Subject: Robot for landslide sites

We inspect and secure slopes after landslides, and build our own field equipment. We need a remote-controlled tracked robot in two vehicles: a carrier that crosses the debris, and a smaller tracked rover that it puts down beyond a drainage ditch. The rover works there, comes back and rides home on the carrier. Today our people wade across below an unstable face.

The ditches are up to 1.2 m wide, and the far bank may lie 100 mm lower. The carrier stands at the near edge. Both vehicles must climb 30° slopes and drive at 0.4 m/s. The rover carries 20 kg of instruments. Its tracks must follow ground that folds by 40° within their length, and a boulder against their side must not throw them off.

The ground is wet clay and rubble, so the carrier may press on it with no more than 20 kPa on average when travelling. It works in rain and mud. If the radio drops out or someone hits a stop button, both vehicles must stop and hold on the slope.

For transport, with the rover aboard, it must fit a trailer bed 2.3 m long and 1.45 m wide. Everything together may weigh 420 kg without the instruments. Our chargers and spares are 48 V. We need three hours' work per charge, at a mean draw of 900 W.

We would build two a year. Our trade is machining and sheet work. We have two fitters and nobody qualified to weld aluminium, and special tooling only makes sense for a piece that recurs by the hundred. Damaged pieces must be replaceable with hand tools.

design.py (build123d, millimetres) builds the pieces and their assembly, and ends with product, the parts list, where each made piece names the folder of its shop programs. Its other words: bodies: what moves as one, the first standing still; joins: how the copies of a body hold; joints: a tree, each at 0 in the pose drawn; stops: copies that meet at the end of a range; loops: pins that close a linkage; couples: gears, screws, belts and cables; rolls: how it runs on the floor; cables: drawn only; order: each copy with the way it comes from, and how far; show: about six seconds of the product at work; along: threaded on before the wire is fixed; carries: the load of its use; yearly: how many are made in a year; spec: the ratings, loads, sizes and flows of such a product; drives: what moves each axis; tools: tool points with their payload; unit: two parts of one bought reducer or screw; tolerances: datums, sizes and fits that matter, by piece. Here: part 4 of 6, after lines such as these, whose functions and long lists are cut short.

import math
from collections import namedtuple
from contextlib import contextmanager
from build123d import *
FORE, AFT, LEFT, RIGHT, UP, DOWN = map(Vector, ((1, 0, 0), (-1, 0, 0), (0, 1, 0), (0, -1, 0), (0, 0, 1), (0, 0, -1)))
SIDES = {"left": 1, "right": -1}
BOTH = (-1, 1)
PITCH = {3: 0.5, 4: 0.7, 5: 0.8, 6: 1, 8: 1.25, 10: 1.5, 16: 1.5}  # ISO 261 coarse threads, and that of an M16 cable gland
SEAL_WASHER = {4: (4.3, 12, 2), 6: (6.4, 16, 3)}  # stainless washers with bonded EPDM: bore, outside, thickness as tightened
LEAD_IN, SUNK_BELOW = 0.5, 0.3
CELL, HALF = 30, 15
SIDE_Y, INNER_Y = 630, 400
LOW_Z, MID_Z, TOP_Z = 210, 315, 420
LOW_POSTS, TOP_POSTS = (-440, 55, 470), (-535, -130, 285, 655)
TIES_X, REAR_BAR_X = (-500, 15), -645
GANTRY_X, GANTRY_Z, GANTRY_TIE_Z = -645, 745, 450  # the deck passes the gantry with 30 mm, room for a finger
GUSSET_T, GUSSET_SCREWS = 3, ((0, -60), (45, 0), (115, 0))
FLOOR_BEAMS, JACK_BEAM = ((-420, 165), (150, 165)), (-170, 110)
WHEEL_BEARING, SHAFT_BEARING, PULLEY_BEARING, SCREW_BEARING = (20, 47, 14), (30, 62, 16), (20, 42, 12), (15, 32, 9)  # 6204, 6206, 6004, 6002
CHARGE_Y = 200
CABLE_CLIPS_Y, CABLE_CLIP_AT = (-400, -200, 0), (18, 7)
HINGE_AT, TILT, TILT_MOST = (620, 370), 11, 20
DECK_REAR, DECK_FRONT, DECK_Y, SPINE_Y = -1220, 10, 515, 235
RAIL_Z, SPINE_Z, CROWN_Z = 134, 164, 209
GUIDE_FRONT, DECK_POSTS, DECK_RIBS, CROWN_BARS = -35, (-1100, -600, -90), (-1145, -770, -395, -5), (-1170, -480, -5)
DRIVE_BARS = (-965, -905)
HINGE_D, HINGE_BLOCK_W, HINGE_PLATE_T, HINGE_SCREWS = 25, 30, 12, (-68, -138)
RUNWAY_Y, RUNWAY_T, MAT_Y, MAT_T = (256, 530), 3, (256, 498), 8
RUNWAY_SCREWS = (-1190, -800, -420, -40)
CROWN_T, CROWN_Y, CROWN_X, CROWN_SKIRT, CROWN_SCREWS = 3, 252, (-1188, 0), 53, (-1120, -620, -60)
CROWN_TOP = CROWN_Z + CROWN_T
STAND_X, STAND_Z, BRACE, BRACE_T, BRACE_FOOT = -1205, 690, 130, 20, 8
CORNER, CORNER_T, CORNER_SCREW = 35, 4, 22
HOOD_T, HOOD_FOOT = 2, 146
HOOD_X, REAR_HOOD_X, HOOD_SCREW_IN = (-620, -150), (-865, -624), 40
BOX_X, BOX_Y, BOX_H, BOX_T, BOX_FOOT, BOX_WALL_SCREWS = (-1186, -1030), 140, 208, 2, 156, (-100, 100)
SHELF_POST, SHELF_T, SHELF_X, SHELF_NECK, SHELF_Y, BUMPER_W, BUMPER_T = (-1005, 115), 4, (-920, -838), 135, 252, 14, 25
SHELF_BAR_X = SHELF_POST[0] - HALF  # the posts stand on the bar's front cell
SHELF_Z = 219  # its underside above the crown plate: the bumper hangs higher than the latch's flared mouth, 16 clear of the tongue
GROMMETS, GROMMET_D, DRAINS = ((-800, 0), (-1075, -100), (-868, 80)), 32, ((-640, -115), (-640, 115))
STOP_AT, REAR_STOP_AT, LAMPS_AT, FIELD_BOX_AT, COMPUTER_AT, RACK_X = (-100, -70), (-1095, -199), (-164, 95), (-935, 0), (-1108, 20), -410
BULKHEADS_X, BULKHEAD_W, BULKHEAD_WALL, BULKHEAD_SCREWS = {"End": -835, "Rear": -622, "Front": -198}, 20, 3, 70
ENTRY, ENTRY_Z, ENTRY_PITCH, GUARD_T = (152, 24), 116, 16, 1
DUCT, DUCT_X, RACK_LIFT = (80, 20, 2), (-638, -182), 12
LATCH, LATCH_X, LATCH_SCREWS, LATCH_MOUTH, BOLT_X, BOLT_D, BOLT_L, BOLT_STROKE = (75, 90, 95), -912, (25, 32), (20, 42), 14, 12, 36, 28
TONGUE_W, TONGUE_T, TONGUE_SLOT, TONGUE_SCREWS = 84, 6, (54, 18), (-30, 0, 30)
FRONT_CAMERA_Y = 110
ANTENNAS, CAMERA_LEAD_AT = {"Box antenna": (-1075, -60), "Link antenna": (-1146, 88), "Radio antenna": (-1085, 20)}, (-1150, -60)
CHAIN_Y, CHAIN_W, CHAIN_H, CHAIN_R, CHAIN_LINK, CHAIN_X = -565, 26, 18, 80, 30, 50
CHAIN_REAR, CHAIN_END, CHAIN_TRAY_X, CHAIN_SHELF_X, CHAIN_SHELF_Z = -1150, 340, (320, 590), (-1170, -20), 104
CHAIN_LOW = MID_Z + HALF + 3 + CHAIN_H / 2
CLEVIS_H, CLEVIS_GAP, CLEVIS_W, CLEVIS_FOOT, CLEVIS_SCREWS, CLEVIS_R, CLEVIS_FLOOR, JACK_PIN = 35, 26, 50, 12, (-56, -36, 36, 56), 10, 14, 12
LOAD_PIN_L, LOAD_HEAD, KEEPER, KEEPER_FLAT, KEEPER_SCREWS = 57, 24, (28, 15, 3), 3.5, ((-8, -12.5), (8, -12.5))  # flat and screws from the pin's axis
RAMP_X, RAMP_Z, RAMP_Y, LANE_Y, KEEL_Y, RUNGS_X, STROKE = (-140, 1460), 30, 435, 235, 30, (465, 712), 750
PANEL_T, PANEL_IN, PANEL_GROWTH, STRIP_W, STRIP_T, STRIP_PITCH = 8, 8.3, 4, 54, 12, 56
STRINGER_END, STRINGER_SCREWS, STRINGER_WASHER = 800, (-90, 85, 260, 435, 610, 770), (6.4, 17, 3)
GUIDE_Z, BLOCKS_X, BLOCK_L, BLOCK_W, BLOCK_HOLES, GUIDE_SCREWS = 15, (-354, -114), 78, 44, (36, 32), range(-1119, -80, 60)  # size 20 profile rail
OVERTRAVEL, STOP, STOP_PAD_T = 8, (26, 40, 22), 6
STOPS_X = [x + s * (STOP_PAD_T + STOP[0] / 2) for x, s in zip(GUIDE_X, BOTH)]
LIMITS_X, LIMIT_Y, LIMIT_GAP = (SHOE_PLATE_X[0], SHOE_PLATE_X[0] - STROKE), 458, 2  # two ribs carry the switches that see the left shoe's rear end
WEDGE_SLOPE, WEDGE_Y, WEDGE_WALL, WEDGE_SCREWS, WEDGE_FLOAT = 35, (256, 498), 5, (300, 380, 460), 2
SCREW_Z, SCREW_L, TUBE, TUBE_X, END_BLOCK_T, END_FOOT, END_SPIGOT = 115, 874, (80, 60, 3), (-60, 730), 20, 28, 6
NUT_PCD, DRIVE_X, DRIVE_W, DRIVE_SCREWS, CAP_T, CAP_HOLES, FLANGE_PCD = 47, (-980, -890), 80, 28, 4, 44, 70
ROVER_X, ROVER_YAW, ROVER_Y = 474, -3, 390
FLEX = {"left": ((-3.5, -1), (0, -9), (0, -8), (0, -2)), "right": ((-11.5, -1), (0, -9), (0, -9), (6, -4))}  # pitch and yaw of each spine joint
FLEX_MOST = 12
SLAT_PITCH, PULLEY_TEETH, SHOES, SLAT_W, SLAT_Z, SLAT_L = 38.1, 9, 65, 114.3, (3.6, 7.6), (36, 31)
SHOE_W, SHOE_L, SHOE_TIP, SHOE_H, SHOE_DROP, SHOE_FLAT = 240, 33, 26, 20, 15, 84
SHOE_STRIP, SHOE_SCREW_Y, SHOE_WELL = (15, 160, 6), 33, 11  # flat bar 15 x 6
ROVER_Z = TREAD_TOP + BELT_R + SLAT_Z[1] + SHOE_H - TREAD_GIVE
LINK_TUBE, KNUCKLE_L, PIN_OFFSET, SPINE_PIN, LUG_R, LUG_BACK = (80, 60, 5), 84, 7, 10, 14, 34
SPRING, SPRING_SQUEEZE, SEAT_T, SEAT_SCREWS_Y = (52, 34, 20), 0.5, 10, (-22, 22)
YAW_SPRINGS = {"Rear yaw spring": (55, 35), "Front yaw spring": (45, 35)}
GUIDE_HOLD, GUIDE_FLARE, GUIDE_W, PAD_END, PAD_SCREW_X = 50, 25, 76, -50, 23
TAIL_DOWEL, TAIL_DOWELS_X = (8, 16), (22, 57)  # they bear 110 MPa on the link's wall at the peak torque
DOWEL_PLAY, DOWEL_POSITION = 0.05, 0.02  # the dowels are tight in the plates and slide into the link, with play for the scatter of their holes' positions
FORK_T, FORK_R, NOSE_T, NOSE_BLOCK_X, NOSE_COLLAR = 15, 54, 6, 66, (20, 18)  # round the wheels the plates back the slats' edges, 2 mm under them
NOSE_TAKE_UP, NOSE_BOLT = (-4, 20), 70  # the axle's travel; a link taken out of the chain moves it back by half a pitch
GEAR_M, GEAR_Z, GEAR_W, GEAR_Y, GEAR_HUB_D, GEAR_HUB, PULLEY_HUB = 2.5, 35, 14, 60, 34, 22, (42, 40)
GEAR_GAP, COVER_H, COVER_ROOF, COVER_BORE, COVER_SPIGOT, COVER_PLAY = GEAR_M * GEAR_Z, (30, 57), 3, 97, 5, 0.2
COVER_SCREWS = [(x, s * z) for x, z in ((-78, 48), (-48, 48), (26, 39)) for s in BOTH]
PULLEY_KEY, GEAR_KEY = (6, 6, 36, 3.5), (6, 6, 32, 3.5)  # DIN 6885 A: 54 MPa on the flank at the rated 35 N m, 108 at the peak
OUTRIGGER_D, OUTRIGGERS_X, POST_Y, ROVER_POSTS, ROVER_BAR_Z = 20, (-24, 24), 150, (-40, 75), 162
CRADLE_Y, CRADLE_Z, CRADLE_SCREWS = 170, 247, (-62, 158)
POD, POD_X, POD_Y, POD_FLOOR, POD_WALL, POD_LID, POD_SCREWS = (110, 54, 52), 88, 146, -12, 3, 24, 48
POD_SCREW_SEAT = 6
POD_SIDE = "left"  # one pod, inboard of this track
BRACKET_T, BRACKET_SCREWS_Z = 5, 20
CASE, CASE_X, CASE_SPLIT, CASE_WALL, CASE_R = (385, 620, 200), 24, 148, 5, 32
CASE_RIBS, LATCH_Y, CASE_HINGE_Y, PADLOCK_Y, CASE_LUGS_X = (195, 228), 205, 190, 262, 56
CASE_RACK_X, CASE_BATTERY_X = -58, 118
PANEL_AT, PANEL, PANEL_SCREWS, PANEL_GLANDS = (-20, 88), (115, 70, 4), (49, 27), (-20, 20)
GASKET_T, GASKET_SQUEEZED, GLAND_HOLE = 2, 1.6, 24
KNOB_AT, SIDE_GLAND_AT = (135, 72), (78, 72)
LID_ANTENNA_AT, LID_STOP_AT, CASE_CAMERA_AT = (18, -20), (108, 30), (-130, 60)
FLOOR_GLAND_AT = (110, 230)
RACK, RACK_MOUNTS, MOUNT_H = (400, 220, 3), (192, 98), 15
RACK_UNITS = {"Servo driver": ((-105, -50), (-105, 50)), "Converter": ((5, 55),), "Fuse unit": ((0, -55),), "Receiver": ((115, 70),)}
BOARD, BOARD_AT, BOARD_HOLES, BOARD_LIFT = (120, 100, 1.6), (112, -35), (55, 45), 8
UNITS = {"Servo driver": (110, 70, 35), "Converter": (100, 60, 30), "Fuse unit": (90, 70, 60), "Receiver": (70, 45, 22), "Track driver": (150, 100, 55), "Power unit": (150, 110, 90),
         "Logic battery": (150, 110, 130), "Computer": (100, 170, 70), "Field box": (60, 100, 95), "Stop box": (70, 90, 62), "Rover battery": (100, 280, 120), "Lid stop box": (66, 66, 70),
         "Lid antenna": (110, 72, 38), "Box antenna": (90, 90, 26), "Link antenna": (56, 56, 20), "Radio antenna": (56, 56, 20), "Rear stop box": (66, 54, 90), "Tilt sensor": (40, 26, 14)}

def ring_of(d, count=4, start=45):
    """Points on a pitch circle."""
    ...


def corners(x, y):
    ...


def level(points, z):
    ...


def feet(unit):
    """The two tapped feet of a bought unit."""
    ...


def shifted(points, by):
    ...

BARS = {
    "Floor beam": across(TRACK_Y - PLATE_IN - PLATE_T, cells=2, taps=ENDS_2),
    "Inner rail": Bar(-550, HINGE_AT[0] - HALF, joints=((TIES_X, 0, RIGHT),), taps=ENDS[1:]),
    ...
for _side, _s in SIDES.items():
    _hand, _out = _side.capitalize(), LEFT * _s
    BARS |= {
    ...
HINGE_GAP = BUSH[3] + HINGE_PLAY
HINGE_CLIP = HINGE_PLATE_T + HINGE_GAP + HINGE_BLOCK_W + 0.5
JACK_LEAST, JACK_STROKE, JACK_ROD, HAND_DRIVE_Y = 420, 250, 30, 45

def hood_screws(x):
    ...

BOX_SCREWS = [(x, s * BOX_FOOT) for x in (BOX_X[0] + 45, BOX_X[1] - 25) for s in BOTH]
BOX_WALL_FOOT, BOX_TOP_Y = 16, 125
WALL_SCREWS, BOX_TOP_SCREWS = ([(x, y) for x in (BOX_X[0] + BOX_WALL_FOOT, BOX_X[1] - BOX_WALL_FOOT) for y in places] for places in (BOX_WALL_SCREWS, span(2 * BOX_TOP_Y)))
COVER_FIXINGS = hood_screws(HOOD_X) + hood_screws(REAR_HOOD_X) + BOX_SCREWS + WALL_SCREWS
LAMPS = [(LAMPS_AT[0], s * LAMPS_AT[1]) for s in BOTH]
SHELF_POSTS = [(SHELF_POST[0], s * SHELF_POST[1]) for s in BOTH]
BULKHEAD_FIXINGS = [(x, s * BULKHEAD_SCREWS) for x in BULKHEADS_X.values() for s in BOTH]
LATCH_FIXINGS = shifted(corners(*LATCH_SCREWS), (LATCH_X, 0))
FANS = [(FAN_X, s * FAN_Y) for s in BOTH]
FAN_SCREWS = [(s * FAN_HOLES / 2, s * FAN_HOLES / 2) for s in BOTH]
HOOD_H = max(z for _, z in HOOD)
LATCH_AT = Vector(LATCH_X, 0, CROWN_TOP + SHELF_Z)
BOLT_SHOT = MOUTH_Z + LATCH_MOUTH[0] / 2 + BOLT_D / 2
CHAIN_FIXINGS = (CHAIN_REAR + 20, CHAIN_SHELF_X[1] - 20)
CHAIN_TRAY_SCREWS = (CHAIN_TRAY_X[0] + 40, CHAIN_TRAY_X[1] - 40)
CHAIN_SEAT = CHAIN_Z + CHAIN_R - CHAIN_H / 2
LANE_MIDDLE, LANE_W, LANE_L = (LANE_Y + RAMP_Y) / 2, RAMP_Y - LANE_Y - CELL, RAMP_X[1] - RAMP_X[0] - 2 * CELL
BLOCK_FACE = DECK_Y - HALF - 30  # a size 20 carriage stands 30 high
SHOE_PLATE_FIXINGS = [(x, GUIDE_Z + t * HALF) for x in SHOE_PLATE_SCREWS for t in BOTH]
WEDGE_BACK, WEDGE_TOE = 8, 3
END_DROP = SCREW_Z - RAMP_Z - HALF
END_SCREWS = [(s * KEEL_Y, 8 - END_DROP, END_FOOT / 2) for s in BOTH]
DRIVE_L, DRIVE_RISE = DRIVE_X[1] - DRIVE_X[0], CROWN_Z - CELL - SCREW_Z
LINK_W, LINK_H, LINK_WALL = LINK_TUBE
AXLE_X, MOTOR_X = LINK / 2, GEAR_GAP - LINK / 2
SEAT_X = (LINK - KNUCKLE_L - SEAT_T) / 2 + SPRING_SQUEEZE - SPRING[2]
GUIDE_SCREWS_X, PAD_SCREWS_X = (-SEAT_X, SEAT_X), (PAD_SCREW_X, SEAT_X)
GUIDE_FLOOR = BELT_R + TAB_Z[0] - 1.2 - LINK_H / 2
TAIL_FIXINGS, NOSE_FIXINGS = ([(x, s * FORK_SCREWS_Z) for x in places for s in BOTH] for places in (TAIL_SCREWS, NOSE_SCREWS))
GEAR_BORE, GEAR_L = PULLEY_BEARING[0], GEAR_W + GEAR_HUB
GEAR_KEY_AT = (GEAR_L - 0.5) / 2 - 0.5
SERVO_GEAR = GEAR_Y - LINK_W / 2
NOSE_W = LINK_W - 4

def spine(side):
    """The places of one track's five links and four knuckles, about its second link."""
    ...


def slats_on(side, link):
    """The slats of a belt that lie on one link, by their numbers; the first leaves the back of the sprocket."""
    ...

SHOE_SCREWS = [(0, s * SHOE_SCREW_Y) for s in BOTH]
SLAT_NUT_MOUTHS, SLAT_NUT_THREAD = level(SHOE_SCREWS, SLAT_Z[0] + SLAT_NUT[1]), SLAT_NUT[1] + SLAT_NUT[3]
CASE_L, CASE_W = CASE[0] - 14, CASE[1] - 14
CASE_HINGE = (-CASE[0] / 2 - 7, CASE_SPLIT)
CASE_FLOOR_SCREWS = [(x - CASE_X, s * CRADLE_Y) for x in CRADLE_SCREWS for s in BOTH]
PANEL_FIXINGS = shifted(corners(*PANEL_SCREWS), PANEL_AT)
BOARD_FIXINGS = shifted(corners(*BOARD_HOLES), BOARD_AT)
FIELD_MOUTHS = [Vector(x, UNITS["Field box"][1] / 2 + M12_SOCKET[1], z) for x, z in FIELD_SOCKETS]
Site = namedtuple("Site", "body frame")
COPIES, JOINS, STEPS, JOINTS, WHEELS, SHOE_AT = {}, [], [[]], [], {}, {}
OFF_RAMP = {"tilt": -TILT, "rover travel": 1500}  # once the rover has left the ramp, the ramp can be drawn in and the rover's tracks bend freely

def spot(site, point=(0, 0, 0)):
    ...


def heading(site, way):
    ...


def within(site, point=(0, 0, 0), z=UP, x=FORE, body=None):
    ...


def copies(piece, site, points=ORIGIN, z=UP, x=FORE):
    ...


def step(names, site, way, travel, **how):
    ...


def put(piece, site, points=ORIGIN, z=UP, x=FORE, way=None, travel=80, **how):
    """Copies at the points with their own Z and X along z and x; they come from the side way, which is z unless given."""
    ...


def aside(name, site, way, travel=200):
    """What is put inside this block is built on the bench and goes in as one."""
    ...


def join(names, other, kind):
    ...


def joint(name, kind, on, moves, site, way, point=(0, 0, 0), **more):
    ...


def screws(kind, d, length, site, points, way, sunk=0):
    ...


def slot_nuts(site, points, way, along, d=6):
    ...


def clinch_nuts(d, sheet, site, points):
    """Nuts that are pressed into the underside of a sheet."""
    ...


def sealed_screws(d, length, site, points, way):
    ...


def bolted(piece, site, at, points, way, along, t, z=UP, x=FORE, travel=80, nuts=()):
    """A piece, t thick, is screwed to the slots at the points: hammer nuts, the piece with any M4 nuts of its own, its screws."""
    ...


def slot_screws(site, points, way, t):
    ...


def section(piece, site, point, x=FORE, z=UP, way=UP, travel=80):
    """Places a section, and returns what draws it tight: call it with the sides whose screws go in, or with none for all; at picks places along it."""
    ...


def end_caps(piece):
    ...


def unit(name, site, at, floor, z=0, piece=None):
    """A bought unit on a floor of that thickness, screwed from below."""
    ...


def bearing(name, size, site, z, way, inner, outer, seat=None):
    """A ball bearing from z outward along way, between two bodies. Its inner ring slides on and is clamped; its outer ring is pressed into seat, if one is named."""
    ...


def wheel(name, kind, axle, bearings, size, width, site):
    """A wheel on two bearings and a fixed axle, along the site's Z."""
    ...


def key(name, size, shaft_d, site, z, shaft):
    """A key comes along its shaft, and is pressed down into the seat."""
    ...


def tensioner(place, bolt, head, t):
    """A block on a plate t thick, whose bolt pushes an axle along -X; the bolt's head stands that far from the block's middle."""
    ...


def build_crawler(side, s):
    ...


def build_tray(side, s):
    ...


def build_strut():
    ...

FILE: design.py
def build_carrier():
    put("Floor beam", CARRIER, [(x, 0, z) for x, z in (*FLOOR_BEAMS, JACK_BEAM)], FORE, LEFT)
    low_rails = [build_crawler(side, s) for side, s in SIDES.items()]
    clevis(within(CARRIER, JACK_FOOT - UP * CLEVIS_H))
    step(copies("Tilt actuator", JACK_SITE) + copies("Tilt actuator rod", JACK_SITE._replace(body="jack rod"), [(0, 0, JACK_LENGTH)]), CARRIER, UP, 100)
    ear = clevis_pin("Clevis pin", CARRIER, JACK_FOOT, UP * 300)
    join(put("E clip", ear, [(0, 0, 0.32)], way=AFT, travel=16), "Clevis pin-1", "snap")
    for side, s in SIDES.items():
        build_tray(side, s)
    build_strut()
    section("Cross bar", CARRIER, (REAR_BAR_X, 0, LOW_Z), LEFT, way=AFT)
    section("Front beam", CARRIER, (HINGE_AT[0], 0, MID_Z - HALF), LEFT, way=FORE)()
    for (side, s), low_rail in zip(SIDES.items(), low_rails):
        hand, y = side.capitalize(), s * SIDE_Y
        low_rail(LEFT * s)
        with aside(f"{side} mid rail", CARRIER, UP):
            mid_rail = section(f"{hand} mid rail", CARRIER, (0, y, MID_Z))
            put("Cage post", CARRIER, [(x, y, MID_Z + HALF) for x in TOP_POSTS], AFT, UP, way=UP)
            mid_rail(DOWN)
        mid_rail(UP, LEFT * s)
        place = within(CARRIER, (HINGE_AT[0], s * (DECK_Y + HALF - HINGE_GAP - HINGE_BLOCK_W / 2), HINGE_AT[1]), RIGHT)
        fixings = [(HALF, MID_Z - HINGE_AT[1] - z, 0) for z in (0, CELL)]
        eye = bolted("Hinge block", place, (0, 0, 0), fixings, FORE, UP, 12)[0]
        join(put("Hinge bush", place, [(0, 0, -s * HINGE_BLOCK_W / 2)], DOWN * s, travel=35), eye, "press")
        join(put("Deck buffer", CARRIER, [(TIES_X[0], s * DECK_Y, MID_Z + HALF)], DOWN, way=UP), f"Cage tie-{1 if s > 0 else 3}", "glue")
    bolted("Isolator", CARRIER, (REAR_BAR_X + 45, -SIDE_Y, LOW_Z + HALF), [(REAR_BAR_X + 84, -SIDE_Y, LOW_Z + HALF)], UP, FORE, 4, travel=20)
    bolted("Charge socket", CARRIER, (REAR_BAR_X, CHARGE_Y, LOW_Z + HALF), [(REAR_BAR_X, CHARGE_Y + 33, LOW_Z + HALF)], UP, LEFT, 4, travel=20)
    bolted("Chain tray", CARRIER, (0, 0, MID_Z + HALF), [(x, -SIDE_Y, MID_Z + HALF) for x in CHAIN_TRAY_SCREWS], UP, FORE, 3, nuts=[(x, CHAIN_Y, MID_Z + HALF) for x in CHAIN_TRAY_SCREWS])
    for point in ((REAR_BAR_X, y, LOW_Z + HALF) for y in CABLE_CLIPS_Y):
        bolted("Cable clip", CARRIER, point, [point], UP, LEFT, 3, travel=20)


def build_gantry():
    posts = []
    for side, s in SIDES.items():
        top_rail = section("Top rail", CARRIER, (0, s * SIDE_Y, TOP_Z))
        top_rail()
        posts.append(section(f"{side.capitalize()} gantry post", CARRIER, (GANTRY_X, s * SIDE_Y, 0), UP, AFT, AFT))
        posts[-1](UP)
    section("Cross bar", CARRIER, (GANTRY_X, 0, GANTRY_TIE_Z), LEFT, way=AFT)
    for post, s in zip(posts, SIDES.values()):
        post(LEFT * s)
    section("Gantry bar", CARRIER, (GANTRY_X, 0, GANTRY_Z), LEFT)()
    end_caps("Gantry bar")
    for s in BOTH:
        face = GANTRY_X + HALF
        fixings = [(face, s * (SIDE_Y - u), GANTRY_Z + v) for u, v in GUSSET_SCREWS]
        slot_nuts(CARRIER, fixings[:1], FORE, UP)
        slot_nuts(CARRIER, fixings[1:], FORE, LEFT)
        put("Gusset", CARRIER, [(face + GUSSET_T * (s > 0), s * SIDE_Y, GANTRY_Z)], AFT * s, RIGHT * s, way=UP, travel=120)
        slot_screws(CARRIER, fixings, FORE, GUSSET_T)


def clevis(place):
    bolted("Clevis", place, (0, 0, 0), [(0, y, 0) for y in CLEVIS_SCREWS], UP, LEFT, CLEVIS_FOOT)


def clevis_pin(kind, site, point, away):
    """Puts a pin through a clevis, and returns the face where its tail comes out."""
    pin = within(site, Vector(point) + RIGHT * CLEVIS_W / 2, LEFT)
    names = copies(kind, pin)
    STEPS[-1].append({"put": names, "path": [list(RIGHT * 75), list(away)]})
    return within(pin, (0, 0, CLEVIS_W))


def build_rack(site, name):
    """Drivers, converter, fuses, receiver and control board on a plate with four rubber mounts; z = 0 is the floor under it."""
    plate, top = within(site, (0, 0, MOUNT_H)), RACK[2]
    with aside(f"{name} rack", site, UP, 220):
        sheet = put("Rack plate", plate)[0]
        for kind, places in RACK_UNITS.items():
            for at in places:
                unit(kind, plate, at, top, top)
        put("Board post", plate, level(BOARD_FIXINGS, top), travel=8)
        put("Control board", plate, [(*BOARD_AT, top + BOARD_LIFT)])
        screws("Button", 3, 6, plate, level(BOARD_FIXINGS, top + BOARD_LIFT + BOARD[2]), UP)
        put("Rubber mount", site, level(corners(*RACK_MOUNTS), 0), way=DOWN, travel=12)
        put("Mount nut", plate, level(corners(*RACK_MOUNTS), top), travel=10)
        if site is DECK_RACK:
            put("Rack post", site, level(corners(*RACK_MOUNTS), 0), DOWN, travel=10)
            duct = put("Air duct", CROWN, way=DOWN)
            join(duct, sheet, "glue")
            for end, way in (("Rear", AFT), ("Front", FORE)):
                join(put("Duct seal", CROWN, [(BULKHEADS_X[end], 0, 0)], way=way, travel=30), duct[0], "glue")


def stop_station(name, site, at, floor, z, button):
    box = unit(name, site, at, floor, z)
    STEPS[-1][-2]["put"] = box + copies(button, site, [(*at, z + UNITS[name][2])])


def build_crown():
    """All that stands between the runways, on its folded plate."""
    plate, top = within(DECK, (0, 0, CROWN_Z)), CROWN
    sheet = put("Crown plate", plate)[0]
    clinch_nuts(4, sheet, plate, level(COVER_FIXINGS, 0))
    join(put("Deck grommet", plate, level(GROMMETS, 0), travel=10), sheet, "snap")
    build_rack(DECK_RACK, "carrier")
    screws("Button", 4, 8, plate, level(shifted(corners(*RACK_MOUNTS), (RACK_X, 0)), 0), DOWN)
    for end, piece, way in (("End", "End wall", UP), ("Rear", "Bulkhead", AFT), ("Front", "Bulkhead", FORE)):
        x = BULKHEADS_X[end]
        with aside(f"{end.lower()} bulkhead", top, way, 40):
            wall = put(piece, top, [(x, 0, 0)])[0]
            join(put("Bulkhead seal", top, [(x, 0, 0)], travel=170), wall, "glue")
            join(put(f"{end} cable entry", top, [(x, 0, ENTRY_Z)], way=FORE, travel=20), wall, "snap")
    screws("Tapping", 3.5, 13, plate, level(BULKHEAD_FIXINGS, 0), DOWN)
    stop_station("Stop box", top, STOP_AT, CROWN_T, 0, "Stop button")
    stop_station("Rear stop box", top, REAR_STOP_AT, CROWN_T, 0, "Rear stop button")
    unit("Field box", top, FIELD_BOX_AT, CROWN_T)
    put("Field plug", top, [Vector(FIELD_BOX_AT) + mouth for mouth in FIELD_MOUTHS], LEFT, travel=20)
    unit("Computer", top, COMPUTER_AT, CROWN_T)
    for lamp, at in zip(("Amber beacon", "Red beacon"), LAMPS):
        put(lamp, top, [(*at, 0)])
    screws("Button", 4, 10, plate, level(LAMPS, 0), DOWN)
    put("Hood", top, travel=170)
    with aside("rear hood", top, UP):
        put("Rear hood", top)
        put("Fan guard", top, level(FANS, HOOD_H), way=DOWN)
        put("Fan", top, level(FANS, HOOD_H - GUARD_T), way=DOWN)  # they blow upward; rain that falls through them leaves by the drains
        screws("Button", 4, 10, top, level([p for fan in FANS for p in shifted(FAN_SCREWS, fan)], HOOD_H + HOOD_T), UP)
    screws("Button", 4, 8, top, level(hood_screws(HOOD_X) + hood_screws(REAR_HOOD_X), HOOD_T), UP)
    for x, along in zip(BOX_X, (RIGHT, LEFT)):
        wall = within(top, (x, 0, 0), x=along)
        with aside(f"box wall at {x}", wall, RIGHT, 30):
            clinch_nuts(4, put("Box wall", wall)[0], wall, [(s * BOX_TOP_Y, BOX_WALL_FOOT, BOX_H - 2 * BOX_T) for s in BOTH])
    screws("Button", 4, 8, top, level(WALL_SCREWS, BOX_T), UP)
    with aside("box cover", top, UP, 220):
        cover = put("Box cover", top)[0]
        for antenna, at in ANTENNAS.items():
            unit(antenna, top, at, BOX_T, BOX_H)
        join(put("Lead grommet", top, [(*CAMERA_LEAD_AT, BOX_H - BOX_T)], travel=10), cover, "snap")
    screws("Button", 4, 8, top, level(BOX_SCREWS, BOX_T) + level(BOX_TOP_SCREWS, BOX_H), UP)


def build_shelf(shelf_bar):
    """The buffer that the stowed rover's cross bar backs against, and the latch that holds it there; its posts are screwed through the crown plate to a bar."""
    put("Shelf post", CROWN, level(SHELF_POSTS, 0), AFT, UP, way=UP)
    shelf_bar()
    with aside("shelf", CROWN, UP):
        shelf = put("Shelf", CROWN, [(0, 0, SHELF_Z)])[0]
        join(put("Shelf bumper", CROWN, [(0, 0, SHELF_Z - BUMPER_T)], way=DOWN), shelf, "glue")
        latch = within(DECK, LATCH_AT)
        tip = (BOLT_X, 0, BOLT_SHOT - BOLT_STROKE)
        step(copies("Latch", latch) + copies("Latch bolt", latch._replace(body="latch bolt"), [tip]), latch, DOWN, 30)
        screws("Button", 6, 12, CROWN, level(LATCH_FIXINGS, SHELF_Z + SHELF_T), UP)
        joint("latch", "slide", "deck", "latch bolt", latch, UP, tip, range=[0, BOLT_STROKE])
    screws("Button", 8, 20, CROWN, level(SHELF_POSTS, SHELF_Z + SHELF_T), UP)


def build_slide_drive():
    drive = within(DECK, (DRIVE_X[1], 0, SCREW_Z), FORE, LEFT)
    spindle = drive._replace(body="ball screw")
    put("Drive housing", drive)
    with aside("ball screw", drive, UP, 60):
        journal = step(copies("Ball screw", spindle) + copies("Ball nut", NUT_SEAT), drive, UP, 0)[0]
        put("Bearing cap", drive, way=DOWN, travel=60)
        for k in (0, 1):
            bearing("Screw bearing", SCREW_BEARING, drive, -k * SCREW_BEARING[2], DOWN, spindle.body, drive.body)
        put("Bearing nut", spindle, [(0, 0, -2 * SCREW_BEARING[2])], DOWN, travel=35)
    screws("Cap", 4, 12, drive, level(ring_of(CAP_HOLES), CAP_T), UP)
    coupling = put("Coupling", spindle, [(0, 0, -26)], way=DOWN, travel=70)[0]
    motor = step(copies("Slide gearmotor", drive, [(0, 0, -DRIVE_L)]) + copies("Slide gearmotor output", spindle, [(0, 0, -DRIVE_L)]), drive, DOWN, 40)
    screws("Cap", 5, 20, drive, level(ring_of(FLANGE_PCD), -DRIVE_L - 10), DOWN)
    join([journal, motor[1]], coupling, "clamp")
    joint("ball screw", "hinge", "deck", "ball screw", drive, UP)


def build_deck_side(side, s):
    hand, y, out, inside = side.capitalize(), s * DECK_Y, LEFT * s, s * (DECK_Y - HALF)
    beam = section(f"{hand} guide beam", DECK, (0, y, 0))
    put("Deck post", DECK, [(x, y, 0) for x in DECK_POSTS], AFT, UP, way=UP)
    beam(DOWN)
    for x, t in zip(STOPS_X, BOTH):
        with aside(f"{side} stop at {x:g}", DECK, -out, 30):
            stop = put("Rail stop", DECK, [(x, inside, GUIDE_Z)], -out)[0]
            join(put("Stop pad", DECK, [(x - t * STOP[0] / 2, inside - s * STOP[2] / 2, GUIDE_Z)], AFT * t, UP, travel=10), stop, "glue")
    beam(out, at=STOPS_X)
    bolted("Hinge plate", DECK, (0, y + s * HALF + HINGE_PLATE_T * (s > 0), 0), [(x, y + s * HALF, t * HALF) for x in HINGE_SCREWS for t in BOTH], out, FORE, HINGE_PLATE_T, RIGHT)
    guide = within(DECK, (0, inside, GUIDE_Z), -out)
    slot_nuts(guide, [(x, 0, 0) for x in GUIDE_SCREWS], UP, FORE, 5)
    step(copies("Guide rail", guide) + copies("Guide carriage", guide._replace(body="ramp"), [(x, 0, 0) for x in BLOCKS_X]), guide, UP, 60)
    covered = [x for x in GUIDE_SCREWS if x > BLOCKS_X[0] - BLOCK_L / 2 - 6]
    screws("Cap", 5, 16, guide, [(x, 0, 9) for x in GUIDE_SCREWS if x not in covered], UP)
    run_back = {f"Guide carriage-{len(COPIES['Guide carriage']) - k}": heading(guide, AFT * 400) for k in (0, 1)}
    put("Cap screw M5x16", guide, [(x, 0, 9) for x in covered], travel=18, aside=run_back)
    shoe = within(RAMP, (0, s * BLOCK_FACE, 0), -out)
    put(f"{hand} ramp shoe", shoe)
    screws("Cap", 5, 16, shoe, [(x + u, s * (GUIDE_Z + v), 10) for x in BLOCKS_X for u, v in corners(BLOCK_HOLES[0] / 2, BLOCK_HOLES[1] / 2)], UP)
    return beam


def in_corner(piece, corner, reach, t):
    """A bracket, t thick, in the corner of two sections that run along the site's X and Y; its screws stand that far from the corner."""
    slot_nuts(corner, [(reach, 0, 0)], LEFT, FORE)
    slot_nuts(corner, [(0, reach, 0)], FORE, LEFT)
    put(piece, corner)
    slot_screws(corner, [(reach, 0, 0)], LEFT, t)
    slot_screws(corner, [(0, reach, 0)], FORE, t)


def build_ramp():
    rails = {}
    for side, s in SIDES.items():
        with aside(f"{side} lane", RAMP, UP):
            put("Ramp rung", RAMP, [(x, 0, RAMP_Z) for x in RUNGS_X], x=LEFT * s)
            section("Ramp rail", RAMP, (0, s * KEEL_Y, RAMP_Z), z=DOWN * s, way=RIGHT * s)()
            section("Ramp rail", RAMP, (0, s * LANE_Y, RAMP_Z), z=UP * s, way=LEFT * s)()
            panel = put("Lane panel", RAMP, [(0, s * LANE_MIDDLE, RAMP_Z - PANEL_T / 2)], way=LEFT * s)[0]
            section("Ramp side rail", RAMP, (0, s * RAMP_Y, RAMP_Z), way=LEFT * s)
            join([panel], f"Ramp side rail-{len(COPIES['Ramp side rail'])}", "glue")  # at its middle only, so that both ends are free to grow
            join(put("Grip strip", RAMP, [(sum(RAMP_X) / 2, s * LANE_MIDDLE + k * STRIP_PITCH, RAMP_Z + PANEL_T / 2) for k in (-1, 0, 1)]), panel, "glue")
            under = [(x, s * RAMP_Y, RAMP_Z - HALF) for x in STRINGER_SCREWS]
            slot_nuts(RAMP, under, DOWN, FORE)
            section("Ramp stringer", RAMP, (0, s * RAMP_Y, RAMP_Z - CELL), way=DOWN)
            put("Stringer washer", RAMP, [Vector(p) + DOWN * CELL for p in under], DOWN, travel=10)
            screws("Cap", 6, 40, RAMP, [Vector(p) + DOWN * (CELL + STRINGER_WASHER[2]) for p in under], DOWN)
            slot_nuts(RAMP, [(x, s * (RAMP_Y + HALF), z) for x, z in SHOE_PLATE_FIXINGS], LEFT * s, FORE)
        if s > 0:
            rails["tail"] = section("Ramp end bar", RAMP, (RAMP_X[0] + HALF, 0, RAMP_Z), RIGHT, way=AFT)
    rails["tail"]()
    section("Ramp end bar", RAMP, (RAMP_X[1] - HALF, 0, RAMP_Z), LEFT, way=FORE)()
    for s in BOTH:
        for y, t in ((KEEL_Y + HALF, s), (LANE_Y - HALF, -s)):
            in_corner("Corner bracket", within(RAMP, (RAMP_X[1] - CELL, s * y, RAMP_Z), DOWN * t, AFT), CORNER_SCREW, CORNER_T)
    for piece, x, way in (("Nut block", TUBE_X[0], AFT), ("Tube end block", TUBE_X[1], FORE)):
        end = within(RAMP, (x, 0, SCREW_Z), way, LEFT * way.X)
        fixings = [(u, -END_DROP, END_BLOCK_T + w) for u, _, w in END_SCREWS]
        slot_nuts(end, fixings, LEFT, UP)
        put(piece, end)
        slot_screws(end, fixings, LEFT, 8)
        if way == AFT:
            put("Screw tube", RAMP, [(0, 0, SCREW_Z)], way=FORE)


def build_deck():
    with aside("deck middle", DECK, UP):
        with aside("slide drive", DECK, UP):
            build_slide_drive()
        for x in DRIVE_BARS:
            section("Drive bar", DECK, (x, 0, CROWN_Z - HALF), LEFT)()
        for side, s in SIDES.items():
            with aside(f"{side} deck spine", DECK, LEFT * s):
                rail = section(f"{side.capitalize()} deck spine", DECK, (0, s * SPINE_Y, SPINE_Z))
                put("Deck rib", DECK, [(x, 0, RAIL_Z) for x in DECK_RIBS], x=LEFT * s, way=LEFT * s)
                rail(RIGHT * s)
                for x in LIMITS_X * (s > 0):
                    bolted("Limit switch", DECK, (x, LIMIT_Y, RAIL_Z - HALF), [(x, LIMIT_Y + 2 - CELL, RAIL_Z - HALF)], DOWN, LEFT, 4, x=AFT)
                section("Stand post", DECK, (STAND_X, s * SPINE_Y, 0), UP, AFT, AFT)()
            if s > 0:
                put("Crown bar", DECK, [(x, 0, CROWN_Z - HALF) for x in CROWN_BARS], x=LEFT)
                slot_nuts(DECK, [DECK_EYE], DOWN, LEFT)
                put("Front camera", DECK, [DECK_EYE], DOWN, travel=10)
                shelf_bar = section("Shelf bar", DECK, (SHELF_BAR_X, 0, CROWN_Z - HALF), LEFT, FORE)
            rail(LEFT * s)
    beams = []
    for side, s in SIDES.items():
        rail = section(f"{side.capitalize()} deck rail", DECK, (0, s * DECK_Y, RAIL_Z))
        rail(LEFT * s)
        with aside(f"{side} deck side", DECK, DOWN):
            beams.append(build_deck_side(side, s))
        rail(UP)
    with aside("deck end beam", DECK, AFT):
        end_beam = section("Deck end beam", DECK, (STAND_X, 0, 0), LEFT)
        clevis(within(DECK, (STAND_X, 0, -CELL), DOWN))
    for beam, s in zip(beams, SIDES.values()):
        beam(LEFT * s, at=[STAND_X])
    end_beam()
    with aside("ramp", RAMP, FORE, 320):
        build_ramp()
    screws("Cap", 6, 20, NUT_SEAT, level(ring_of(NUT_PCD), 10), UP)
    for s in BOTH:
        slot_screws(RAMP, [(x, s * (RAMP_Y + HALF), z) for x, z in SHOE_PLATE_FIXINGS], LEFT * s, 12)
        top = RAIL_Z + HALF
        plate = bolted("Runway plate", DECK, (0, 0, top + RUNWAY_T * (s < 0)), [(x, s * DECK_Y, top) for x in RUNWAY_SCREWS], UP, FORE, RUNWAY_T, UP * s)[0]
        join(put("Runway mat", DECK, [((DECK_REAR + DECK_FRONT) / 2, s * sum(MAT_Y) / 2, top + RUNWAY_T)]), plate, "glue")
    for side, s in SIDES.items():
        bolted(f"{side.capitalize()} wedge", DECK, (DECK_FRONT, 0, 0), [(DECK_FRONT, s * y, RAIL_Z) for y in WEDGE_SCREWS], FORE, LEFT, WEDGE_BACK)
    fixings = [(x, s * SPINE_Y, CROWN_Z) for x in CROWN_SCREWS for s in BOTH]
    slot_nuts(DECK, fixings, UP, FORE)
    with aside("crown", DECK, UP, 100):
        build_crown()
    slot_screws(DECK, fixings, UP, CROWN_T)
    build_shelf(shelf_bar)
    section("Stand bar", DECK, (STAND_X, 0, STAND_Z), LEFT)()
    end_caps("Stand bar")
    for s in BOTH:
        corner = within(DECK, (STAND_X, s * (SPINE_Y - HALF), STAND_Z - HALF), FORE * s, RIGHT * s)
        in_corner("Corner bracket", corner, CORNER_SCREW, CORNER_T)
        in_corner("Stand brace", corner, BRACE + 12, BRACE_FOOT)
    slot_nuts(DECK, [(STAND_X, 0, STAND_Z - HALF)], DOWN, LEFT)
    put("Mast camera", DECK, [(STAND_X, 0, STAND_Z - HALF)], DOWN, travel=10)
    bolted("Chain shelf", DECK, (0, 0, 0), [(x, -DECK_Y - HALF, CHAIN_SHELF_Z) for x in DECK_POSTS], RIGHT, UP, 3, nuts=[(x, CHAIN_Y, CHAIN_SEAT - 3) for x in CHAIN_FIXINGS])


def jack_slope(tilt):
    """How steeply the actuator stands at this tilt of the deck."""
    way = (Pos(HINGE_AT[0], 0, HINGE_AT[1]) * Rot(0, tilt, 0) * Pos(JACK_EYE)).position - JACK_FOOT
    return round(math.degrees(math.atan2(way.Z, -way.X)))

def mount_deck():
    with aside("deck", CARRIER, UP, 400):
        build_deck()
    for k, s in enumerate(SIDES.values(), 1):
        pin = within(DECK, (0, s * (DECK_Y + HALF + HINGE_PLATE_T), 0), RIGHT * s)
        join(put("Hinge pin", pin, way=DOWN, travel=55), f"Hinge plate-{k}", "press")
        join(put("Hinge clip", pin, [(0, 0, HINGE_CLIP + 0.02)], x=AFT, way=FORE, travel=40), f"Hinge pin-{k}", "snap")
    ear = clevis_pin("Load pin", DECK, JACK_EYE, AFT * 200)
    put("Keeper plate", ear, way=AFT, travel=40)
    screws("Button", 4, 12, ear, level(KEEPER_SCREWS, KEEPER[2]), UP)
    step(copies("Chain upper run", DECK, [(0, CHAIN_Y, 0)]) + copies("Chain lower run", CARRIER, [(0, CHAIN_Y, 0)]), CARRIER, RIGHT, 0, in_place="wound")
    screws("Button", 4, 8, DECK, [(x, CHAIN_Y, CHAIN_SEAT + 2) for x in CHAIN_FIXINGS], UP)
    screws("Button", 4, 8, CARRIER, [(x, CHAIN_Y, CHAIN_LOW - CHAIN_H / 2 + 2) for x in CHAIN_TRAY_SCREWS], UP)
    joint("tilt", "hinge", "carrier", "deck", DECK, LEFT, range=[-TILT, TILT_MOST - TILT])
    joint("jack swing", "hinge", "carrier", "jack", JACK_SITE, RIGHT, range=[jack_slope(TILT) - jack_slope(TILT_MOST) - 1, jack_slope(TILT) - jack_slope(0) + 1])
    joint("jack stroke", "slide", "jack", "jack rod", JACK_SITE, UP, range=[JACK_LEAST - JACK_LENGTH, JACK_LEAST + JACK_STROKE - JACK_LENGTH])
    joint("ramp slide", "slide", "deck", "ramp", DECK, FORE, (0, 0, RAMP_Z), range=[-STROKE - OVERTRAVEL, OVERTRAVEL], after=OFF_RAMP)


def build_link(kind, site, side, number):
    """A link with its springs on their seats, in front for pitch and behind for yaw, and the guides that hold the belt."""
    tube, ends = put(kind, site)[0], {"Tail link": (1,), "Nose link": (-1,)}.get(kind, BOTH)
    for s in ends:
        seat = within(site, (s * SEAT_X, 0, 0), FORE * s, LEFT)
        with aside(f"{side} spring {number + 1} {'rear' if s < 0 else 'front'}", seat, UP, 100):
            wall = put("Spring seat", seat)[0]
            spring = "Spine spring" if s > 0 else "Rear yaw spring" if number < 3 else "Front yaw spring"
            join(put(spring, seat, [(0, 0, SEAT_T / 2)], travel=10), wall, "glue")
    guide, places = ("Belt guide", GUIDE_SCREWS_X) if len(ends) == 2 else ("Belt pad", PAD_SCREWS_X)
    for s in BOTH:
        face = within(site, (0, 0, s * LINK_H / 2), UP * s, FORE * ends[-1])
        if kind != "Tail link":
            screws("Sunk", 5, 16, site, [(-SEAT_X, y, s * (LINK_H / 2 - SUNK_BELOW)) for y in SEAT_SCREWS_Y], UP * s)
        put(guide, face)
        for x in places:
            screws("Sunk", 5, 20 if x == PAD_SCREW_X else 30, face, [(x, 0, GUIDE_FLOOR - SUNK_BELOW)], UP)
    return tube


def build_tail(side, s, link):
    """Gearmotor, two spur gears and the chain's sprocket; the motor's cable end points to the middle of the rover."""
    build_link("Tail link", link, side, 0)
    axis = within(link, (-AXLE_X, 0, 0), LEFT * s, AFT)
    shaft, wall = axis._replace(body=f"{side} pulley"), LINK_W / 2
    plate, window, rim = within(link, (0, s * wall, 0), LEFT * s), within(link, (0, -s * wall, 0), RIGHT * s), FORK_T - COVER_SPIGOT
    dowels = lambda site: put("Tail dowel", site, [(x, 0, rim) for x in TAIL_DOWELS_X], DOWN, travel=20)
    rotor = within(plate, (MOTOR_X, 0, 0), x=Vector(math.cos(math.pi / GEAR_Z), math.sin(math.pi / GEAR_Z), 0), body=f"{side} motor gear")
    with aside(f"{side} gear plate", plate, UP):
        seat = put("Gear plate", plate)[0]
        join(dowels(plate), seat, "press")
        motor = step(copies("Rover gearmotor", plate, [(MOTOR_X, 0, 0)]) + copies("Rover gearmotor output", rotor), plate, DOWN, 40)  # its flange is bedded in sealant
        screws("Button", 5, 25, plate, level(shifted(ring_of(FLANGE_PCD), (MOTOR_X, 0)), FORK_T), UP)
        with aside(f"{side} pulley shaft", axis, DOWN):
            journal = put("Pulley shaft", shaft)[0]
            key("Pulley key", PULLEY_KEY, PULLEY_BEARING[0], shaft, 0, journal)
            put("Drive pulley", shaft, travel=120)
            for t in BOTH:
                put("Pulley spacer", shaft, [(0, 0, t * PULLEY_HUB[1] / 2)], UP * t, travel=90)
            rings = [bearing("Pulley bearing", PULLEY_BEARING, axis, t * wall, UP * t, shaft.body, link.body, seat if t > 0 else None) for t in BOTH]
            STEPS[-1][-1]["travel"] = 70
    with aside(f"{side} window plate", window, UP, 100):
        seat = put("Window plate", window)[0]
        join(dowels(window) + rings[0][1:], seat, "press")
    screws("Cap", 5, 100, window, level(TAIL_FIXINGS, rim), UP, COVER_SPIGOT)
    put("Gear washer", shaft, [(0, 0, -wall - PULLEY_BEARING[2])], DOWN, travel=10)
    screws("Button", 6, 12, shaft, [(0, 0, -wall - PULLEY_BEARING[2] - 2)], DOWN)
    put("Gear spacer", shaft, [(0, 0, wall + PULLEY_BEARING[2])], travel=50)
    for place, z, seat in ((shaft, GEAR_Y, journal), (rotor, SERVO_GEAR, motor[1])):
        key("Gear key", GEAR_KEY, GEAR_BORE, place, z + GEAR_KEY_AT, seat)
        put("Spur gear", place, [(0, 0, z)], travel=40)
        put("Gear washer", place, [(0, 0, z + GEAR_L)], travel=10)
        screws("Button", 6, 12, place, [(0, 0, z + GEAR_L + 2)], UP)
    put("Cover seal", plate, [(0, 0, rim)], travel=60)
    put("Gear cover", plate, [(0, 0, rim)], travel=60)
    screws("Button", 4, 40, plate, level(COVER_SCREWS, rim + COVER_H[0]), UP)
    joint(shaft.body, "hinge", link.body, shaft.body, axis, UP * s)
    joint(rotor.body, "hinge", link.body, rotor.body, rotor, UP * s)


def build_nose(side, link):
    build_link("Nose link", link, side, 4)
    axis = within(link, (AXLE_X, 0, 0), LEFT)
    for t in BOTH:
        with aside(f"{side} nose plate {len(COPIES.get('Nose plate', ())) + 1}", link, LEFT * t):
            put("Nose plate", link, [(0, t * LINK_W / 2, 0)], LEFT * t)
            tensioner(within(link, (NOSE_BLOCK_X, t * (LINK_W / 2 + NOSE_T), 0), LEFT * t, AFT), "Nose tension bolt", NOSE_BLOCK_X - AXLE_X + NOSE_COLLAR[0] / 2 + NOSE_BOLT, NOSE_T)
        screws("Button", 5, 12, link, [(x, t * (LINK_W / 2 + NOSE_T), z) for x, z in NOSE_FIXINGS], LEFT * t)
    with aside(f"{side} nose wheel", link, FORE):
        wheel(f"{side} nose wheel", "Nose wheel", "Nose axle", "Pulley bearing", PULLEY_BEARING, NOSE_W, axis)
        for t in BOTH:
            put("Nose spacer", axis, [(0, 0, t * NOSE_W / 2)], UP * t, travel=10)
    for t in BOTH:
        put("Nose collar", axis, [(0, 0, t * (LINK_W / 2 + NOSE_T))], UP * t, travel=30)
        screws("Button", 8, 40, axis, [(0, 0, t * (LINK_W / 2 + NOSE_T + NOSE_COLLAR[1]))], UP * t)


def track_sites(side):
    middle = within(ROVER, (0, SIDES[side] * ROVER_Y, 0))
    links, knuckles = spine(side)
    return (middle, [Site("rover" if k == 2 else f"{side} link {k}", middle.frame * place) for k, place in enumerate(links, 1)],
            [Site(f"{side} knuckle {k}", middle.frame * place) for k, place in enumerate(knuckles, 1)])


def pod_site():
    return within(track_sites(POD_SIDE)[1][2], (POD_X, -POD_Y - BRACKET_T - POD[1] / 2, POD_FLOOR), x=AFT)


def build_pod(link):
    pod = pod_site()
    with aside("pod", pod, LEFT, 60):
        put("Pod housing", pod)
        unit("Tilt sensor", pod, (0, 0), POD_WALL, POD_WALL)
        put("Pod cap", pod, [(0, 0, POD[2] - POD_LID)])
        screws("Tapping", 3.5, 13, pod, [(t * POD_SCREWS, 0, POD[2] - POD_LID + POD_SCREW_SEAT) for t in BOTH], UP, POD_LID)
        put("Pod bracket", link, [(0, -POD_Y, 0)], RIGHT, way=LEFT)
        screws("Tapping", 3.5, 13, pod, [(t * POD_SCREWS, -POD[1] / 2 - BRACKET_T, BRACKET_SCREWS_Z) for t in BOTH], RIGHT)
    screws("Button", 8, 20, link, [(x, -POD_Y - BRACKET_T, 0) for x in OUTRIGGERS_X], RIGHT)


def build_track(side, s):
    """The spine has no drive of its own: the ground bends it against its springs. On soil they bring a skid turn's bend back to 5 degrees,
    and the links ahead of the case trail straight within a metre of reversing, which is how the rover docks."""
    middle, links, knuckles = track_sites(side)
    tubes = {1: build_link("Spine link", middle, side, 1)}
    guide = f"Belt guide-{len(COPIES['Belt guide'])}"
    join(put("Outrigger", middle, [(x, 0, 0) for x in OUTRIGGERS_X], LEFT, travel=180), tubes[1], "press")
    for k, near, far in ((0, 1, 0), (1, 1, 2), (2, 2, 3), (3, 3, 4)):
        way, knuckle = FORE * (far - near), knuckles[k]
        pins = {"pitch": ("Pitch pin", (-PIN_OFFSET, -LINK_W / 2, 0), LEFT, k, FLEX[side][k][0]), "yaw": ("Yaw pin", (PIN_OFFSET, 0, -LINK_H / 2), UP, k + 1, FLEX[side][k][1])}
        step(copies("Knuckle", knuckle), links[near], way, 70)
        for turn, ends in zip(("pitch", "yaw")[:: far - near], ((links[near].body, knuckle.body), (knuckle.body, links[far].body))):
            pin, point, axis, holder, angle = pins[turn]
            if holder == far:
                with aside(f"{side} link {far + 1}", links[far], way, 60):
                    if far == 0:
                        build_tail(side, s, links[0])
                    elif far == 4:
                        build_nose(side, links[4])
                    else:
                        build_link("Spine link", links[far], side, far)
                kind = {0: "Tail link", 4: "Nose link"}.get(far, "Spine link")
                tubes[far] = f"{kind}-{len(COPIES[kind])}"
            join(put(pin, knuckle._replace(body=links[holder].body), [point], axis, travel=85), tubes[holder], "press")
            joint(f"{side} {turn} {k + 1}", "hinge", *ends, knuckle, axis * (far - near), (point[0], 0, 0), range=[-FLEX_MOST - angle, FLEX_MOST - angle], after=OFF_RAMP, holds_by="load")
    if side == POD_SIDE:
        join(put("Pod bar", links[2], [(x, 0, 0) for x in OUTRIGGERS_X], RIGHT, travel=90), tubes[2], "press")
    belt = [copies(f"{side.capitalize()} belt on link {k}", middle._replace(body=link.body))[0] for k, link in enumerate(links, 1)]
    slats = {n: Site(link.body, middle.frame * station.location) for k, link in enumerate(links, 1) for n, station in slats_on(side, k).items()}
    step(belt, middle, UP, 0, in_place="threaded")
    join(belt[1:2], guide, "rests")
    for n, slat in slats.items():
        face = within(slat, (0, 0, SLAT_Z[1]))
        strip, shoe = put("Shoe strip", face, travel=10)[0], put("Shoe", face, travel=20)
        join(shoe, strip, "overmould")
        screws("Button", 5, 10, face, level(SHOE_SCREWS, SHOE_STRIP[2]), UP, SHOE_H - SHOE_STRIP[2])
        SHOE_AT[side, n] = slat.body, shoe[0]
    if side == POD_SIDE:
        build_pod(links[2])
    for t, hand in zip(SIDES.values(), SIDES):
        with aside(f"{side} track's {hand} posts", middle, LEFT * t, 60):
            rail = section(f"{hand.capitalize()} post rail", middle, (0, t * POST_Y, 0))
            put("Rover post", middle, [(x, t * POST_Y, 0) for x in ROVER_POSTS], AFT, UP, way=UP)
            rail(DOWN)
        rail(LEFT * t)


def build_case():
    base = put("Case base", CASE_SITE)[0]
    build_rack(CASE_RACK, "rover")
    sealed_screws(4, 12, CASE_RACK, level(corners(*RACK_MOUNTS), -CASE_WALL), DOWN)
    put("Rover battery", CASE_SITE, [(CASE_BATTERY_X, 0, CASE_WALL)])
    sealed_screws(4, 12, CASE_SITE, level(shifted(feet("Rover battery"), (CASE_BATTERY_X, 0)), 0), DOWN)
    put("Panel gasket", CASE_SIDE, [(*PANEL_AT, 0)])
    put("Connector panel", CASE_SIDE, [(*PANEL_AT, GASKET_SQUEEZED)])
    face = GASKET_SQUEEZED + PANEL[2]
    sealed_screws(4, 20, CASE_SIDE, level(PANEL_FIXINGS, face), UP)
    put("Panel washer", CASE_SIDE, level(PANEL_FIXINGS, -CASE_WALL), DOWN, travel=12)
    put("Panel nut", CASE_SIDE, level(PANEL_FIXINGS, -CASE_WALL - 0.8), DOWN, travel=12)
    put("Cable gland", CASE_SIDE, [(PANEL_AT[0] + x, PANEL_AT[1], face) for x in PANEL_GLANDS] + [(*SIDE_GLAND_AT, 0)], travel=12)
    put("Cable gland", CASE_SITE, [(*FLOOR_GLAND_AT, 0)], DOWN, travel=12)
    put("Main switch", CASE_SIDE, [(*KNOB_AT, 0)], travel=25)
    return base


def build_rover():
    with aside("rover top", ROVER, UP):
        bars = []
        for x in ROVER_POSTS:
            with aside(f"rover cross bar at {x}", ROVER, DOWN):
                bars.append(section("Rover cross bar", ROVER, (x, 0, ROVER_BAR_Z), LEFT))
                end_caps("Rover cross bar")
                put("Cradle post", ROVER, [(x, s * CRADLE_Y, 0) for s in BOTH], AFT, UP, way=UP)
                bars[-1](DOWN)
                if len(bars) == 1:
                    fixings = [(x, y, ROVER_BAR_Z - HALF) for y in TONGUE_SCREWS]
                    slot_nuts(ROVER, fixings, DOWN, LEFT)
                    put("Latch tongue", ROVER, [(x, 0, ROVER_BAR_Z - HALF)], way=DOWN)
                    screws("Sunk", 6, 12, ROVER, [Vector(p) + DOWN * (TONGUE_T - SUNK_BELOW) for p in fixings], DOWN)
                else:
                    slot_nuts(ROVER, [ROVER_EYE], UP, LEFT)
                    put("Front camera", ROVER, [ROVER_EYE], travel=10)
            if len(bars) == 1:
                rails = [section("Cradle rail", ROVER, (0, s * CRADLE_Y, CRADLE_Z)) for s in BOTH]
        for rail in rails:
            rail()
    for side, s in SIDES.items():
        with aside(f"{side} track", ROVER, DOWN):
            build_track(side, s)
    for bar in bars:
        bar(UP)
    fixings = level(CASE_FLOOR_SCREWS, 0)
    slot_nuts(CASE_SITE, fixings, UP, FORE)
    with aside("case", CASE_SITE, UP):
        base = build_case()
    put("Sealing washer M6", CASE_SITE, level(CASE_FLOOR_SCREWS, CASE_WALL), travel=30)
    slot_screws(CASE_SITE, fixings, UP, CASE_WALL + SEAL_WASHER[6][2])
    with aside("case lid", CASE_SITE, UP):
        lid = put("Case lid", CASE_SITE)[0]  # what stands on it is bedded in sealant, which closes its screw and cable holes
        unit("Lid antenna", CASE_SITE, LID_ANTENNA_AT, CASE_WALL, CASE[2])
        stop_station("Lid stop box", CASE_SITE, LID_STOP_AT, CASE_WALL, CASE[2], "Lid stop button")
        put("Lid camera", CASE_SITE, [(*CASE_CAMERA_AT, CASE[2])], x=AFT)
        screws("Button", 4, 12, CASE_SITE, [(*CASE_CAMERA_AT, CASE[2] - CASE_WALL)], DOWN)
    join([lid], base, "snap")
    for s in BOTH:
        join(put("Case pin", CASE_SITE, [(CASE_HINGE[0], s * (CASE_HINGE_Y - 38), CASE_SPLIT)], LEFT * s), base, "press")


CARRIER = Site("carrier", Location())
DECK = Site("deck", Pos(HINGE_AT[0], 0, HINGE_AT[1]) * Rot(0, TILT, 0))
RAMP, CROWN, DECK_RACK = DECK._replace(body="ramp"), within(DECK, (0, 0, CROWN_TOP)), within(DECK, (RACK_X, 0, CROWN_TOP + RACK_LIFT))
ROVER = Site("rover", DECK.frame * Pos(ROVER_X, 0, ROVER_Z) * Rot(0, 0, ROVER_YAW))
NUT_SEAT = within(RAMP, (TUBE_X[0] - END_BLOCK_T, 0, SCREW_Z), AFT, RIGHT)
CASE_SITE = within(ROVER, (CASE_X, 0, CRADLE_Z + HALF))
CASE_SIDE = within(CASE_SITE, (0, -CASE_W / 2, 0), RIGHT)
CASE_RACK = within(CASE_SITE, (CASE_RACK_X, 0, CASE_WALL), x=LEFT)
JACK_EYE = Vector(STAND_X, 0, -CELL - CLEVIS_H)
DECK_EYE, ROVER_EYE = Vector(CROWN_BARS[-1], FRONT_CAMERA_Y, CROWN_Z - CELL), Vector(ROVER_POSTS[1], 0, ROVER_BAR_Z + HALF)  # the cameras that look ahead
JACK_FOOT, JACK_HEAD = Vector(JACK_BEAM[0] - HALF, 0, JACK_BEAM[1] + HALF + CLEVIS_H), Vector(spot(DECK, JACK_EYE))
JACK_LENGTH, JACK_WAY = (JACK_HEAD - JACK_FOOT).length, (JACK_HEAD - JACK_FOOT).normalized()
JACK_SITE = within(CARRIER, JACK_FOOT, JACK_WAY, LEFT.cross(JACK_WAY), "jack")

build_carrier()
mount_deck()
build_gantry()
with aside("rover", DECK, UP, 300):
    build_rover()
TREAD = min((shoe for (side, _), (body, shoe) in SHOE_AT.items() if (side, body) == ("right", "rover")), key=lambda shoe: (ROVER.frame.inverse() * COPIES["Shoe"][int(shoe[5:]) - 1].frame).position.Z)
joint("rover travel", "slide", "ramp", "rover", DECK, FORE, (ROVER_X, 0, ROVER_Z), range=[0, OFF_RAMP["rover travel"]], after={"tilt": -TILT}, lifts_off=True, comes_out=True, holds_by=[TREAD, "Grip strip-4"])


def placed(name, piece):
    return [site.frame * piece for site in COPIES[name]]


# ---- What is made, and of what
SECTION, ALLOY, SHEET = "aluminium 6063-T6", "aluminium 6061-T6", "aluminium 5052-H32"
STEEL, CARBON, CHROMOLY, STAINLESS, STAINLESS_SHEET = "mild steel S235", "steel C45", "alloy steel 42CrMo4", "stainless steel 303", "stainless steel 304"
ACETAL, ABS, NYLON, RUBBER, SPRING_RUBBER, URETHANE, SPONGE, LAMINATE = "acetal (POM)", "ABS", "PA12", "rubber EPDM", "rubber NR", "TPU", "foam", "FR4"
MADE = {
    **{name: (SECTION, "aluminium") for name in BARS},
    "Left skirt plate": (STEEL, "zinc steel"), "Right skirt plate": (STEEL, "zinc steel"), "Left cheek plate": (STEEL, "zinc steel"), "Right cheek plate": (STEEL, "zinc steel"),
    "Oval cover": (SHEET, "#4a444e paint"), "Roller spacer": (ALLOY, "aluminium"), "Road roller": (ALLOY, "aluminium"), "Idler wheel": (ALLOY, "aluminium"),
    "Roller axle": (STAINLESS, "stainless steel"), "Idler axle": (STAINLESS, "stainless steel"), "Idler spacer": (ALLOY, "aluminium"), "Axle collar": (STAINLESS, "stainless steel"),
    "Tension block": (ALLOY, "aluminium"), "Sprocket": (CARBON, "zinc steel"), "Sprocket drum": (ALLOY, "aluminium"), "Sprocket shaft": (CHROMOLY, "blackened steel"),
    "Bearing housing": (ALLOY, "aluminium"), "Shaft spacer": (STAINLESS, "stainless steel"), "End washer": (STAINLESS_SHEET, "stainless steel"), "Gusset": (SHEET, "aluminium"),
    "Battery tray": (SHEET, "aluminium"), "Battery cleat": (ABS, "dark grey plastic"), "Battery strap": (SHEET, "aluminium"), "Hinge block": (ALLOY, "aluminium"),
    "Hinge plate": (ALLOY, "aluminium"), "Hinge pin": (CHROMOLY, "zinc steel"), "Clevis": (ALLOY, "aluminium"), "Clevis pin": (CHROMOLY, "zinc steel"), "Runway plate": (SHEET, "aluminium"),
    "Runway mat": (RUBBER, "#6f6760 rubber"), "Crown plate": (SHEET, "aluminium"), "Hood": (SHEET, "white paint"), "Rear hood": (SHEET, "white paint"), "Box cover": (SHEET, "white paint"),
    "Box wall": (SHEET, "white paint"), "Shelf": (SHEET, "white paint"), "Shelf bumper": (RUBBER, "black rubber"), "Stand brace": (ALLOY, "aluminium"), "Chain shelf": (SHEET, "aluminium"),
    "Chain tray": (SHEET, "aluminium"), "Lane panel": (ABS, "dark grey plastic"), "Grip strip": (RUBBER, "#6b6568 rubber"), "Rail stop": (ALLOY, "aluminium"),
    "Bulkhead": (NYLON, "black plastic"), "Latch tongue": (STAINLESS_SHEET, "stainless steel"), "Stop pad": (RUBBER, "black rubber"), "Left wedge": (NYLON, "dark grey plastic"), "Right wedge": (NYLON, "dark grey plastic"),
    "Left ramp shoe": (ALLOY, "aluminium"), "Right ramp shoe": (ALLOY, "aluminium"), "Screw tube": (SECTION, "white paint"), "Tube end block": (ALLOY, "aluminium"),
    "Nut block": (ALLOY, "aluminium"), "Drive housing": (ALLOY, "aluminium"), "Bearing cap": (STAINLESS_SHEET, "stainless steel"), "Spine link": (ALLOY, "aluminium"),
    "Tail link": (ALLOY, "aluminium"), "Nose link": (ALLOY, "aluminium"), "Knuckle": (ACETAL, "black plastic"), "Spine spring": (SPRING_RUBBER, "black rubber"),
    "Spring seat": (ALLOY, "aluminium"), "Pulley spacer": (STAINLESS, "stainless steel"), "Gear spacer": (STAINLESS, "stainless steel"), "Nose collar": (STAINLESS, "stainless steel"),
    "Belt guide": (NYLON, "black plastic"), "Belt pad": (NYLON, "black plastic"), "Gear plate": (ALLOY, "black anodised aluminium"), "Window plate": (ALLOY, "black anodised aluminium"),
    "Pulley shaft": (CHROMOLY, "blackened steel"), "Spur gear": (CHROMOLY, "blackened steel"), "Gear cover": (NYLON, "black plastic"), "Nose plate": (ALLOY, "black anodised aluminium"),
    "Nose wheel": (ALLOY, "aluminium"), "Nose axle": (STAINLESS, "stainless steel"), "Outrigger": (ALLOY, "aluminium"), "Pod bar": (ALLOY, "aluminium"),
    "Nose spacer": (STAINLESS_SHEET, "stainless steel"), "Pod bracket": (ALLOY, "black anodised aluminium"), "Panel gasket": (RUBBER, "black rubber"),
    "Pod housing": (NYLON, "#c9c8cf plastic"), "Pod cap": (NYLON, "#c9c8cf plastic"), "Shoe": (SPRING_RUBBER, "#403b3e rubber"), "Connector panel": (SHEET, "white paint"),
    "Rack plate": (SHEET, "aluminium"), "Control board": (LAMINATE, "green plastic"), "Shoe strip": (ALLOY, "aluminium"), "Cover seal": (SPONGE, "black rubber"),
    **{name: (URETHANE, "#c98a2b plastic") for name in YAW_SPRINGS}, "Keeper plate": (STAINLESS_SHEET, "stainless steel"), "Service strut": (ALLOY, "aluminium"),
    "Air duct": (SECTION, "aluminium"), "End wall": (NYLON, "black plastic"),
}


def tapped(d, points, way, depth, male=False, pitch=None):
    return [{"male": male, "d": d, "pitch": pitch or PITCH[d], "from": list(Vector(p)), "to": list(Vector(p) - way * depth)} for p in points]


def bought(name, finish, grams=None, threads=None, material=None, **more):
    return {key: value for key, value in dict(bought=name, finish=finish, grams=grams, threads=threads, material=material, **more).items() if value}


def bought_chain(stations):
    threads = [thread for slat in stations for thread in tapped(5, map(slat.from_local_coords, SLAT_NUT_MOUTHS), slat.z_dir, SLAT_NUT_THREAD)]
    return bought(SLAT_CHAIN, "dark grey plastic", SLAT_GRAMS * len(stations), threads, ACETAL)


def bought_unit(kind, name, finish, grams):
    return {kind: bought(name, finish, grams, tapped(4, level(feet(kind), 0), DOWN, 9))}


def dowelled(seat, walls):
    """The tolerances of the tail's two dowel holes in each of these walls: the seat that they open on is datum A, the first pair B and C."""
    bores = [list(wall + FORE * x) for wall in walls for x in TAIL_DOWELS_X]
    face = list(seat + FORE * sum(TAIL_DOWELS_X) / 2)
    return {"general": "ISO 2768-mK", "datums": [face, *bores[:2]], "features": [{"at": at, "size": "H7", "position": DOWEL_POSITION, "ra": 0.8} for at in bores]}


STANDARDS = {"Cap": "ISO4762 M", "Button": "ISO7380 M", "Sunk": "ISO10642 M", "Tapping": "TAPPING "}
MAIN_MOTOR = "geared brushless motor, hollow shaft, 50:1, 48 V 1000 W, with brake and encoder"
ROVER_MOTOR = "geared brushless motor 36:1, 48 V 400 W, with brake and encoder"
SLIDE_MOTOR = "geared brushless motor 5:1, 48 V 100 W, with brake and encoder"
JACK = "linear actuator 48 V 350 W, 3 kN, 35 mm/s, 250 stroke, self-locking, with hand drive, position sensor and limit switches"
BOLT_LATCH = "solenoid bolt actuator 24 V 30 W, spring to lock, 28 stroke, holds 5 kN, with hand release, bolt and tongue sensors, IP67"
SLAT_CHAIN = f"side-flexing slat chain 880 TAB K450, {SHOES} links with two stainless M5 inserts each, working load 1.9 kN"
SLAT_GRAMS = 34  # a link with its inserts
BOUGHT = {
    # Every screw in a metal thread is set with medium thread locker.
    **{name: bought(STANDARDS[name.split()[0]] + name.rpartition("M")[2], "stainless steel") for name in COPIES if " screw M" in name},
